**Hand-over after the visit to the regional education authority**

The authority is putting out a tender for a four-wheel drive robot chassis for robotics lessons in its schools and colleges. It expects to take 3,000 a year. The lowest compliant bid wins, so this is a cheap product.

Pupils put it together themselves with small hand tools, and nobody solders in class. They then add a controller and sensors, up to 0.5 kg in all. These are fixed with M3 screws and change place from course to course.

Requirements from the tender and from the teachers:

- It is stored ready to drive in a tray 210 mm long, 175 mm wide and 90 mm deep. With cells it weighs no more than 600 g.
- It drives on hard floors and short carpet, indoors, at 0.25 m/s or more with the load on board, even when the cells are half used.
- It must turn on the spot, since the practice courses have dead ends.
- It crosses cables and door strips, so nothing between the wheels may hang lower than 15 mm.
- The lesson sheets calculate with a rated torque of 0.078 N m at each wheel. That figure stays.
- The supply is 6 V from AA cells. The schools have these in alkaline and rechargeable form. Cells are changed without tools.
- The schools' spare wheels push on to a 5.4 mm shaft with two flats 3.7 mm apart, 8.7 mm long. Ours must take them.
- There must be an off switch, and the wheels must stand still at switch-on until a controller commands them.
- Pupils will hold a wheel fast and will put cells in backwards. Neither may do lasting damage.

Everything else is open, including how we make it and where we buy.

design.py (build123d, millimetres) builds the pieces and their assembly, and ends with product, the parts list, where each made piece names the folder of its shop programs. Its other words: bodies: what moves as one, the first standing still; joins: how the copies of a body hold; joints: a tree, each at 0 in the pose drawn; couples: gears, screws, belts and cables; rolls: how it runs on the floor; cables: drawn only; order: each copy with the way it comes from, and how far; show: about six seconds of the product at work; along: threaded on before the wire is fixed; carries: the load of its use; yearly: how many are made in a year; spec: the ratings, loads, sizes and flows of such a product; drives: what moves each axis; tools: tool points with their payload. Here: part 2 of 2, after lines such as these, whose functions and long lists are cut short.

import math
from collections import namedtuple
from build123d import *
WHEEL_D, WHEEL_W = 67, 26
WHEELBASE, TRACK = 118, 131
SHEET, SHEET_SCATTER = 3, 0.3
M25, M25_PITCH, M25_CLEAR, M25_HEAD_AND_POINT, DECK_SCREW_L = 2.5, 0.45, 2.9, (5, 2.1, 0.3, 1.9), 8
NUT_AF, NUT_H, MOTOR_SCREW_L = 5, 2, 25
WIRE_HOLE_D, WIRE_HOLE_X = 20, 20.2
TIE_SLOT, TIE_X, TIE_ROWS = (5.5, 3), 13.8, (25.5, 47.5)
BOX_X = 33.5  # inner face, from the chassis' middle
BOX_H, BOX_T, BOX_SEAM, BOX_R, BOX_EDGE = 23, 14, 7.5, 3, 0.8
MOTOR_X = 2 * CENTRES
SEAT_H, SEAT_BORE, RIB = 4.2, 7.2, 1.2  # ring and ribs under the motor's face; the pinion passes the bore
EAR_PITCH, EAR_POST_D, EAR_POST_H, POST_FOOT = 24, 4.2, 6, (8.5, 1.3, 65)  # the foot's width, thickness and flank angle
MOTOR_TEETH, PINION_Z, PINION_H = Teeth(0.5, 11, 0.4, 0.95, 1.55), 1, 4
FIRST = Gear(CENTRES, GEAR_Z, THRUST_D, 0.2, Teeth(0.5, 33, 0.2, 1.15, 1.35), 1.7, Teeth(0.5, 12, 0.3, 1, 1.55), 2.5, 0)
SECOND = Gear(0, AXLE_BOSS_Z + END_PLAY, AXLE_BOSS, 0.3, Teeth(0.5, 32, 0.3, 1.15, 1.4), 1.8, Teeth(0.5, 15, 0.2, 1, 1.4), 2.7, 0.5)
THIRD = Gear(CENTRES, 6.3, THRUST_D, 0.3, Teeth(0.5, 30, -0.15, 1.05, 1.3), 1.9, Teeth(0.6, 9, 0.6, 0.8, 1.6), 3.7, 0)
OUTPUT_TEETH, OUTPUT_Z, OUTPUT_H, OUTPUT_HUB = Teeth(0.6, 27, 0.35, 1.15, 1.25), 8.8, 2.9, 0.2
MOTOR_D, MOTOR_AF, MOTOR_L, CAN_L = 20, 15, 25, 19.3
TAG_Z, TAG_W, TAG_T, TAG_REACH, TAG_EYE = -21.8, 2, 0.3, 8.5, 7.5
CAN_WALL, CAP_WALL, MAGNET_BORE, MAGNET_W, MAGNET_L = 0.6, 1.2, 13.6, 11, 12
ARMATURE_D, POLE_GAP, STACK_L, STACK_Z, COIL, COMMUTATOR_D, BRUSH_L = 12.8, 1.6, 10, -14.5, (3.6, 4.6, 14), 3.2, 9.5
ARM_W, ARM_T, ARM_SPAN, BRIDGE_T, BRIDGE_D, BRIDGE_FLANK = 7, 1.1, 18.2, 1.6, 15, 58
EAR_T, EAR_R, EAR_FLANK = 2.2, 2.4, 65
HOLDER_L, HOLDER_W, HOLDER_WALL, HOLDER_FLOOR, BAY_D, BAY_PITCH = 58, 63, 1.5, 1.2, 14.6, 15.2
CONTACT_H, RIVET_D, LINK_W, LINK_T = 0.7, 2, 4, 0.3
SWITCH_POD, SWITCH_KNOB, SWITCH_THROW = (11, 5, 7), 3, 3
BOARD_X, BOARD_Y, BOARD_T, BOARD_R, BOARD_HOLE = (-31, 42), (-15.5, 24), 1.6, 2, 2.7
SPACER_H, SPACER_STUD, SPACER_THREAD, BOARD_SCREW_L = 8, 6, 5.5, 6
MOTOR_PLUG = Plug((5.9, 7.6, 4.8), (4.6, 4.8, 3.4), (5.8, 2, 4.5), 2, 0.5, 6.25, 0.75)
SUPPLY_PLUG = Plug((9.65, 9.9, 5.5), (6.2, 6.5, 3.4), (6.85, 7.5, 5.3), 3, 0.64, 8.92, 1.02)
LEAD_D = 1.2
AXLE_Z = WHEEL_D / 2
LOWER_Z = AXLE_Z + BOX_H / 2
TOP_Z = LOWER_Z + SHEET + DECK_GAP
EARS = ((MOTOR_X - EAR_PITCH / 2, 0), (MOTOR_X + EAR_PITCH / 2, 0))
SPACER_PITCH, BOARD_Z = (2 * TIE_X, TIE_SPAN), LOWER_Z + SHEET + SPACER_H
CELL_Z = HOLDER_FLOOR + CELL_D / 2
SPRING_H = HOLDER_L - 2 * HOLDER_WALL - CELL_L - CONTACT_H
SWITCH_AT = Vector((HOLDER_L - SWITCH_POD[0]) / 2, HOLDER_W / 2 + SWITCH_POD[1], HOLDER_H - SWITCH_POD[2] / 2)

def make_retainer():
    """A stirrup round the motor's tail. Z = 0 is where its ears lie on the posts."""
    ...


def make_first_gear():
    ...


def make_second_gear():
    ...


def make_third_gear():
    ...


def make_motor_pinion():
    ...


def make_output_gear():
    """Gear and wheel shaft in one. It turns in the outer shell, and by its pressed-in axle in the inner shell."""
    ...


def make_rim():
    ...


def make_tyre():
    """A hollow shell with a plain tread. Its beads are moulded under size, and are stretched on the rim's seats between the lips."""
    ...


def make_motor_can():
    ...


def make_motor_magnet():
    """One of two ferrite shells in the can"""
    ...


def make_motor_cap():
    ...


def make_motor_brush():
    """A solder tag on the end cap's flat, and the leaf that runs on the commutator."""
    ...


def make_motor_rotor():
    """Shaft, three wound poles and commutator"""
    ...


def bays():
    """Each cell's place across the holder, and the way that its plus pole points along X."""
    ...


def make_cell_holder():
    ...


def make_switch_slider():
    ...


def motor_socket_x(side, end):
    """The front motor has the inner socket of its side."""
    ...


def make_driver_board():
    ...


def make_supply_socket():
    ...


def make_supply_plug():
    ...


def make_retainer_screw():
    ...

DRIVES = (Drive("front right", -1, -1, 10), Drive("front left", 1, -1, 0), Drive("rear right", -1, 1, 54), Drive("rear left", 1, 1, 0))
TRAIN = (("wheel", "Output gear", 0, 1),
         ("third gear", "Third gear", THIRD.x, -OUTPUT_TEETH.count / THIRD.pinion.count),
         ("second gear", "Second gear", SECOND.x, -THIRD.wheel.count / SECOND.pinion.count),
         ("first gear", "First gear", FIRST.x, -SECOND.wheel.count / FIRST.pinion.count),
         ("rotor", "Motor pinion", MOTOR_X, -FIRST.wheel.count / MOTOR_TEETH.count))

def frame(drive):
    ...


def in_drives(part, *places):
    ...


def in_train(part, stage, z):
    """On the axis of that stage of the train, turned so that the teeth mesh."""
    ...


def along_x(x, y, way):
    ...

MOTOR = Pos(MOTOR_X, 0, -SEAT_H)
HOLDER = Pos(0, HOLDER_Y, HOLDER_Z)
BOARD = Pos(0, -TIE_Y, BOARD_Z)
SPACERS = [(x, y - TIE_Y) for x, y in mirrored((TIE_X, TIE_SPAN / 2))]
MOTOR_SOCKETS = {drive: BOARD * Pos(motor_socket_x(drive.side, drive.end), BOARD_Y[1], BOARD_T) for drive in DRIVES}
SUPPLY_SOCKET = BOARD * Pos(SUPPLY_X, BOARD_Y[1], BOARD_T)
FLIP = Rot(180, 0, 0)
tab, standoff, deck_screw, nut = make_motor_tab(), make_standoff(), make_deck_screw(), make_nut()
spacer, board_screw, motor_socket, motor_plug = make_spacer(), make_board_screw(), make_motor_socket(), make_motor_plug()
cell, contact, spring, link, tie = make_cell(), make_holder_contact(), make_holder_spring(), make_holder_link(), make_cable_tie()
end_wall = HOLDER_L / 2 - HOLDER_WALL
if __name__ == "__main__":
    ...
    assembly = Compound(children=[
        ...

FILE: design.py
        *in_train(make_output_gear(), 0, OUTPUT_Z),  # Output gear
        *in_train(make_third_gear(), 1, THIRD.z),  # Third gear
        *in_train(make_second_gear(), 2, SECOND.z),  # Second gear
        *in_train(make_first_gear(), 3, FIRST.z),  # First gear
        *in_train(make_motor_pinion(), 4, PINION_Z),  # Motor pinion
        *in_train(make_motor_rotor(), 4, -SEAT_H),  # Motor rotor
        *in_drives(make_motor_can(), MOTOR),  # Motor can
        *in_drives(make_motor_magnet(), *[MOTOR * Pos(0, 0, STACK_Z + (STACK_L - MAGNET_L) / 2) * Rot(0, 0, a) for a in (0, 180)]),  # Motor magnet
        *in_drives(make_motor_cap(), MOTOR),  # Motor cap
        *in_drives(make_motor_brush(), *[MOTOR * Pos(0, 0, TAG_Z) * Rot(a, 0, 0) for a in (0, 180)]),  # Motor brush
        *in_drives(make_retainer(), Pos(MOTOR_X, 0, -EAR_POST_H)),  # Retainer
        *in_drives(make_retainer_screw(), *[Pos(x, y, -EAR_POST_H - EAR_T) * FLIP for x, y in EARS]),  # Retainer screw
        *in_train(make_rim(), 0, TRACK / 2 - BOX_X),  # Rim
        *in_train(make_tyre(), 0, TRACK / 2 - BOX_X),  # Tyre
        HOLDER * make_cell_holder(),  # Cell holder-1
        HOLDER * Pos(SWITCH_AT) * Pos(-SWITCH_THROW / 2, 0, 0) * make_switch_slider(),  # Switch slider-1
        *[along_x(way * end_wall, y, -way) * contact for y, way in bays()],  # Holder contact
        *[along_x(-way * end_wall, y, way) * spring for y, way in bays()],  # Holder spring
        *[along_x(-way * HOLDER_L / 2, y - BAY_PITCH / 2, -way) * Rot(0, 0, 90) * link for y, way in bays()[:-1]],  # Holder link
        *[along_x(way * (SPRING_H - end_wall), y, way) * cell for y, way in bays()],  # Cell
        *[HOLDER * Pos(side * TIE_X, 0, 0) * tie for side in (-1, 1)],  # Cable tie
        *[Pos(x, y, LOWER_Z + SHEET) * spacer for x, y in SPACERS],  # Spacer
        *[Pos(x, y, LOWER_Z - NUT_H) * nut for x, y in SPACERS],  # Nut
        BOARD * make_driver_board(),  # Driver board-1
        *[Pos(x, y, BOARD_Z + BOARD_T) * board_screw for x, y in SPACERS],  # Board screw
        *[place * motor_socket for place in MOTOR_SOCKETS.values()],  # Motor socket
        *[place * motor_plug for place in MOTOR_SOCKETS.values()],  # Motor plug
        SUPPLY_SOCKET * make_supply_socket(),  # Supply socket-1
        SUPPLY_SOCKET * make_supply_plug(),  # Supply plug-1
    ])

RED, YELLOW, WHITE, BLACK = "#dc0a14 plastic", "#f7e400 plastic", "#f3efe4 plastic", "black plastic"
MOTOR_NAME = "brushed DC motor, size 130, knurled shaft, 4.5 V (6 V at most), 0.19 A free, 1 A stalled, with PTC thermal protector in its end cap"
HOLDER_NAME = "battery holder for 4 AA cells, flat, with recessed plus contacts and slide switch 6 V 4 A"


def made(name, material, finish):
    return name, {"folder": name.lower().replace(" ", "_"), "material": material, "finish": finish}


PIECES = dict([
    made("Top deck", "acrylic", RED), made("Lower deck", "acrylic", RED), made("Motor tab", "acrylic", RED),
    made("Standoff", "brass C360", "brass"), made("Driver board", "FR4", RED),
    made("Inner shell", "ABS", YELLOW), made("Outer shell", "ABS", YELLOW), made("Retainer", "PA6", WHITE),
    made("Motor pinion", "acetal (POM)", WHITE), made("First gear", "PA6", WHITE), made("Second gear", "acetal (POM)", WHITE),
    made("Third gear", "PA6", WHITE), made("Output gear", "acetal (POM)", WHITE),
    made("Rim", "ABS", YELLOW), made("Tyre", "rubber NR", "black rubber"),
]) | {
    "Deck screw": {"bought": "ISO7045 M2.5x8"},
    "Motor screw": {"bought": "ISO7045 M2.5x25"},
    "Board screw": {"bought": "ISO7045 M2.5x6"},
    "Nut": {"bought": "ISO4032 M2.5"},
    "Spacer": {"bought": "brass hexagon spacer M2.5 x 8, with a stud of 6", "material": "brass C360", "finish": "brass", "grams": 1.2,
               "threads": [{"male": True, "d": M25, "pitch": M25_PITCH, "from": [0, 0, 0], "to": [0, 0, -SPACER_STUD]},
                           {"male": False, "d": M25, "pitch": M25_PITCH, "from": [0, 0, SPACER_H], "to": [0, 0, SPACER_H - SPACER_THREAD]}]},
    "Shell screw": {"bought": "TAPPING 2x12"},
    "Retainer screw": {"bought": "TAPPING 1.7x7"},
    "Gear pin": {"bought": "needle roller DIN 5402-3 B 2 x 13.8", "material": "bearing steel 100Cr6", "finish": "steel", "grams": 0.34},
    "Axle": {"bought": "knurled axle 2 x 16, hardened", "material": "hardened shaft steel", "finish": "steel", "grams": 0.4},
    "Motor can": {"bought": MOTOR_NAME, "material": "steel", "finish": "zinc steel", "grams": 6},
    "Motor magnet": {"bought": MOTOR_NAME, "material": "ferrite", "finish": "dark grey paint", "grams": 1.9},
    "Motor cap": {"bought": MOTOR_NAME, "material": "PA6", "finish": "#f6f1dc plastic", "grams": 1.2},
    "Motor brush": {"bought": MOTOR_NAME, "material": "phosphor bronze", "finish": "brass", "grams": 0.1},
    "Motor rotor": {"bought": MOTOR_NAME, "material": "steel", "finish": "steel", "grams": 7},
    "Cell holder": {"bought": HOLDER_NAME, "material": "PP", "finish": BLACK, "grams": 14},
    "Switch slider": {"bought": HOLDER_NAME, "material": "PP", "finish": BLACK, "grams": 0.1},
    "Holder contact": {"bought": HOLDER_NAME, "material": "steel", "finish": "nickel", "grams": 0.2},
    "Holder spring": {"bought": HOLDER_NAME, "material": "steel", "finish": "nickel", "grams": 0.3},
    "Holder link": {"bought": HOLDER_NAME, "material": "steel", "finish": "nickel", "grams": 0.2},
    "Cell": {"bought": "CELL AA", "grams": 23},
    "Cable tie": {"bought": "releasable cable tie 4.8 x 250", "material": "PA6", "finish": BLACK, "grams": 1.3, "flexible": True},
    "Motor socket": {"bought": "socket JST S2B-PH-K, 2 poles, 2 A", "material": "PA6", "finish": WHITE, "grams": 0.2},
    "Motor plug": {"bought": "plug JST PHR-2 with crimp contacts, 2 A", "material": "PA6", "finish": WHITE, "grams": 0.1},
    "Supply socket": {"bought": "socket Molex Micro-Fit 43650-0200, 2 poles, 5 A", "material": "PA6", "finish": BLACK, "grams": 0.6},
    "Supply plug": {"bought": "plug Molex Micro-Fit 43645-0200 with crimp contacts, 5 A", "material": "PA6", "finish": BLACK, "grams": 0.5},
}


def copies(number, *pieces):
    """The copies of those pieces that belong to one drive."""
    return [f"{piece}-{number}" for piece in pieces]


def pair(number, piece):
    return [f"{piece}-{2 * number - 1}", f"{piece}-{2 * number}"]


def series(piece, first, last):
    return [f"{piece}-{k}" for k in range(first, last + 1)]


def spot(place, *point):
    return list((place * Pos(*point)).position)


def put(names, way, travel):
    return {"put": names, "from": list(way), "travel": travel}


ABOVE, BELOW, BEHIND = (0, 0, 1), (0, 0, -1), (0, 1, 0)
BODIES = {"chassis": ["Lower deck-1"], "switch": ["Switch slider-1"]}
JOINTS = [{"name": "switch", "type": "slide", "on": "chassis", "moves": "switch", "at": spot(HOLDER, *SWITCH_AT), "axis": [1, 0, 0], "range": [0, SWITCH_THROW],
           "holds_by": ["Switch slider-1", "Cell holder-1"]}]
JOINS = [[strap, other, "tie"] for strap in series("Cable tie", 1, 2) for other in ("Cell holder-1", "Lower deck-1")]
SOCKETS, PLUGS = ([f"Supply {part}-1", *series(f"Motor {part}", 1, 4)] for part in ("socket", "plug"))
JOINS += [[name, "Driver board-1", "solder"] for name in SOCKETS] + [[*names, "press"] for names in zip(PLUGS, SOCKETS)]
COUPLES, MOTORS, GEARMOTORS, MOUNTING, WHEELS = [], [], [], [], []
for n, unit in enumerate(DRIVES, 1):
    outward, inward = (unit.side, 0, 0), (-unit.side, 0, 0)
    carried = {"wheel": copies(n, "Axle", "Rim", "Tyre"), "rotor": copies(n, "Motor rotor")}
    for stage, (part_name, piece_name, axis_x, turns) in enumerate(TRAIN):
        joint = f"{unit.name} {part_name}"
        BODIES[joint] = copies(n, piece_name) + carried.get(part_name, [])
        JOINTS.append({"name": joint, "type": "hinge", "on": "chassis", "moves": joint, "at": spot(frame(unit), axis_x, 0, BOX_SEAM), "axis": [1, 0, 0]})
        if stage:
            COUPLES.append({"follows": joint, "drive": f"{unit.name} {TRAIN[stage - 1][0]}", "ratio": turns, "between": copies(n, piece_name, TRAIN[stage - 1][1])})
    JOINS += [[*copies(n, a, b), "press"] for a, b in (("Axle", "Output gear"), ("Motor pinion", "Motor rotor"), ("Rim", "Output gear"))]
    # 0.25 N m for each ampere over the free current: rated torque at 0.5 A, and the peak at the driver's limit of 0.8 A.
    MOTORS.append({"joint": f"{unit.name} wheel", "by": copies(n, "Motor can", "Motor rotor"), "rated": 0.078, "peak": 0.15, "speed": 540, "brake": False})
    GEARMOTORS += [
        {"group": f"{unit.name} motor", "steps": [
            {"put": copies(n, "Motor can", "Motor cap", "Motor rotor") + pair(n, "Motor magnet") + pair(n, "Motor brush")},
            put(copies(n, "Motor pinion"), outward, 10)]},
        {"group": f"{unit.name} axle", "steps": [{"put": copies(n, "Axle")}, put(copies(n, "Second gear"), inward, 10)]},
        {"group": f"{unit.name} gearmotor", "steps": [
            {"put": copies(n, "Inner shell")},
            *[put(copies(n, piece), outward, 20) for piece in ("Gear pin", "First gear")],
            put([f"@{unit.name} axle"], outward, 20),
            *[put(copies(n, piece), outward, 20) for piece in ("Third gear", "Output gear")],
            put(copies(n, "Outer shell"), outward, 25),
            put(pair(n, "Shell screw"), inward, 30),
            put([f"@{unit.name} motor"], inward, 25),
            put(copies(n, "Retainer"), inward, 30),
            put(pair(n, "Retainer screw"), inward, 35)]},
        {"group": f"{unit.name} wheel", "steps": [{"put": copies(n, "Rim")}, put(copies(n, "Tyre"), outward, 35)]}]
    # The gearmotor rises between its tabs and is pushed home into their notches. The screws clamp tab, gearbox and tab; the deck keeps the upper nut from turning
    MOUNTING += [put(pair(n, "Motor tab"), ABOVE, 35), {"put": [f"@{unit.name} gearmotor"], "path": [[0, -3 * unit.end, 0], [0, 0, -35]]},
                 put(pair(n, "Motor screw"), outward, 30), put(pair(n, "Nut"), inward, 8)]
    WHEELS.append(put([f"@{unit.name} wheel"], outward, 20))

ORDER = [
    *GEARMOTORS,
    {"put": ["Lower deck-1"]},
    put(series("Spacer", 1, 4), ABOVE, 10), put(series("Nut", 9, 12), BELOW, 8),
    *MOUNTING,
    {"group": "driver", "steps": [{"put": ["Driver board-1"]}, put(SOCKETS, ABOVE, 8)]},
    put(["@driver"], ABOVE, 10), put(series("Board screw", 1, 4), ABOVE, 10), put(PLUGS[1:], BEHIND, 8),
    put(series("Standoff", 1, 4), ABOVE, 10), put(series("Deck screw", 1, 4), BELOW, 15),
    put(["Top deck-1"], ABOVE, 10), put(series("Deck screw", 5, 8), ABOVE, 15),
    *WHEELS,
    # The holder slides in at the open rear, between the tabs' heads and into the open ties, which stay threaded in the deck.
    # To change the cells it comes out the same way: pull its plug at the left side, release the two catches at the rear, and draw it out.
    {"group": "battery", "steps": [
        {"put": ["Cell holder-1", "Switch slider-1", *series("Holder contact", 1, 4), *series("Holder spring", 1, 4), *series("Holder link", 1, 3)]},
        put(series("Cell", 1, 4), ABOVE, 20)]},
    put(["@battery"], BEHIND, 85), {"put": series("Cable tie", 1, 2), "in_place": "tied"}, put(PLUGS[:1], BEHIND, 9),
]

# Supply: one rail from four AA cells in series, 6 V alkaline or 4.8 V NiMH: 0.8 A running free, 2 A at rated torque, 3.2 A at the drivers' limit.
# Plus runs from the first cell through the holder's slide switch (4 A), which cuts all four drives, and with minus (0.35 mm2) to the supply plug J1 (5 A).
# On the board it passes fuse F1 (holds 2 A, trips at 3.5 A) and Q1, which blocks reversed cells.
# Each motor has an H-bridge of its own (DRV8833, 1.5 A, limited to 0.8 A), two leads of 0.22 mm2 and a plug (2 A), red on the same tag and pole in all four:
# front right U1 A, J2; rear right U1 B, J3; front left U2 B, J4; rear left U2 A, J5.
# The buyer's controller on the top deck takes the rail and the eight bridge inputs from J6, through the slot above it. The inputs are to be pulled low, so that the wheels stand at switch-on.
# F1, Q1, the bridges and J6 have no places on the board yet, so standing still is a miss until they do.
# A motor's branch is 5.3 ohm and the common way 0.15 ohm. With all four wheels held at once each gives 0.14 N m on NiMH cells (0.12 ohm), 0.13 on fresh
# alkaline ones (0.6 ohm) and 0.085 on half-used ones (5 V, 0.9 ohm); a turn on the spot with the payload takes 0.04 at a friction coefficient of 0.7, and 0.08 on two wheels.
# A jammed motor is cut by its own protector, which holds 0.5 A at 65 C and trips by 0.72 A at 85 C, before the ABS socket softens. There is no encoder or brake.
WIRE = {"plus": "red plastic", "minus": "black plastic"}
POLE_SIDE = {"plus": 1, "minus": -1}  # in a plug, along X; on a motor, along its drive's Y
BEND = 4


def lead(pole, *points):
    return {"d": LEAD_D, "finish": WIRE[pole], "through": [["chassis", list(point), list(way)] for point, way in points]}


def into_plug(place, kind, pole):
    return [(spot(place, POLE_SIDE[pole] * kind.pitch / 2, y, kind.socket[2] / 2), (0, -1, 0)) for y in (kind.grip[1], 0)]


def motor_lead(drive, pole):
    """From a motor's tag along the can's flat, behind the retainer's arm, and up through the large hole of its side into its plug."""
    side, end = drive.side, drive.end
    upper = -side * end * POLE_SIDE[pole]
    tag_x, flat_y = BOX_X - SEAT_H + TAG_Z, WHEELBASE / 2 - MOTOR_X - MOTOR_AF / 2
    lane, edge_z = tag_x + 2 * BEND + (upper < 0) * 1.5 * LEAD_D, AXLE_Z + ARM_W / 2
    on_tag = end * (flat_y - TAG_T - LEAD_D / 2)
    points = [((side * tag_x, on_tag, AXLE_Z + upper * TAG_EYE), (side * (upper < 0), 0, -upper))]
    if upper > 0:
        points += [((side * tag_x, on_tag, edge_z), (0, 0, -1)), ((side * (tag_x + BEND), end * (flat_y - LEAD_D / 2), edge_z - BEND), (side, 0, 0))]
    points += [((side * lane, end * (flat_y - LEAD_D / 2), edge_z), (0, 0, 1)), ((side * lane, end * (flat_y - LEAD_D / 2 - BEND), edge_z + BEND), (0, -end, 0)),
               ((side * (lane + BEND / 2), end * WIRE_HOLE_D / 2, edge_z + BEND), (side / 3, -end, 0)),
               ((motor_socket_x(side, end), end * (BEND / 2 - upper * LEAD_D * 2 / 3), LOWER_Z + SHEET), (0, 0, 1))]
    return lead(pole, *points, *into_plug(MOTOR_SOCKETS[drive], MOTOR_PLUG, pole))


END_X, POD_Y, POD_ZS = HOLDER_L / 2, SWITCH_AT.Y - SWITCH_POD[1] / 2, (SWITCH_AT.Z - SWITCH_POD[2] / 4, SWITCH_AT.Z + SWITCH_POD[2] / 4)
PLUS_Y, MINUS_Y = bays()[0][0], bays()[-1][0]
CABLES = [
    *[motor_lead(unit, pole) for unit in DRIVES for pole in WIRE],
    # First cell to switch, switch to the supply plug, and the last cell's minus to the same plug
    lead("plus", (spot(HOLDER, END_X + LINK_T, PLUS_Y, CELL_Z), (1, 0, 0)), (spot(HOLDER, END_X + BEND + LEAD_D, (PLUS_Y + POD_Y) / 2, (CELL_Z + POD_ZS[0]) / 2), (0, 1, 0)),
         (spot(HOLDER, END_X, POD_Y, POD_ZS[0]), (-1, 0, 0))),
    lead("plus", (spot(HOLDER, END_X, POD_Y, POD_ZS[1]), (1, 0, 0)), (spot(HOLDER, END_X + BEND + LEAD_D, POD_Y - BEND - LEAD_D, POD_ZS[1]), (0, -1, 0)),
         *into_plug(SUPPLY_SOCKET, SUPPLY_PLUG, "plus")),
    lead("minus", (spot(HOLDER, END_X + LINK_T, MINUS_Y, CELL_Z), (1, 0, 0)), (spot(HOLDER, END_X + BEND + LEAD_D, MINUS_Y - BEND - LEAD_D, CELL_Z), (0, -1, 0)),
         *into_plug(SUPPLY_SOCKET, SUPPLY_PLUG, "minus")),
]


product = {
    "name": "Four-wheel drive robot chassis",
    "yearly": 3000,
    "pieces": PIECES,
    "bodies": BODIES,
    "joins": JOINS,
    "joints": JOINTS,
    "couples": COUPLES,
    "drives": MOTORS,
    "rolls": {"along": [0, -1, 0], "wheels": [[f"{unit.name} wheel", f"Tyre-{n}"] for n, unit in enumerate(DRIVES, 1)]},
    "tools": [{"on": "Top deck-1", "at": [0, 0, TOP_Z + SHEET], "payload_kg": 0.5}],
    "carries": [{"on": ["Top deck-1"], "newtons": 5}],
    "cables": CABLES,
    "order": ORDER,
    "show": [{"move": {"switch": SWITCH_THROW}, "seconds": 0.6},
             *[{"move": {"roll": round(turns * math.pi * WHEEL_D)}, "seconds": 2.4, "steady": True} for turns in (2, 0)],
             {"move": {"switch": 0}, "seconds": 0.6}],
    "spec": {"grams": 525, "volts": 6, "size": [TRACK + WHEEL_W, WHEELBASE + WHEEL_D, None],
             "loads": [{"joint": motor["joint"], "newton_metres": motor["rated"]} for motor in MOTORS]},
}
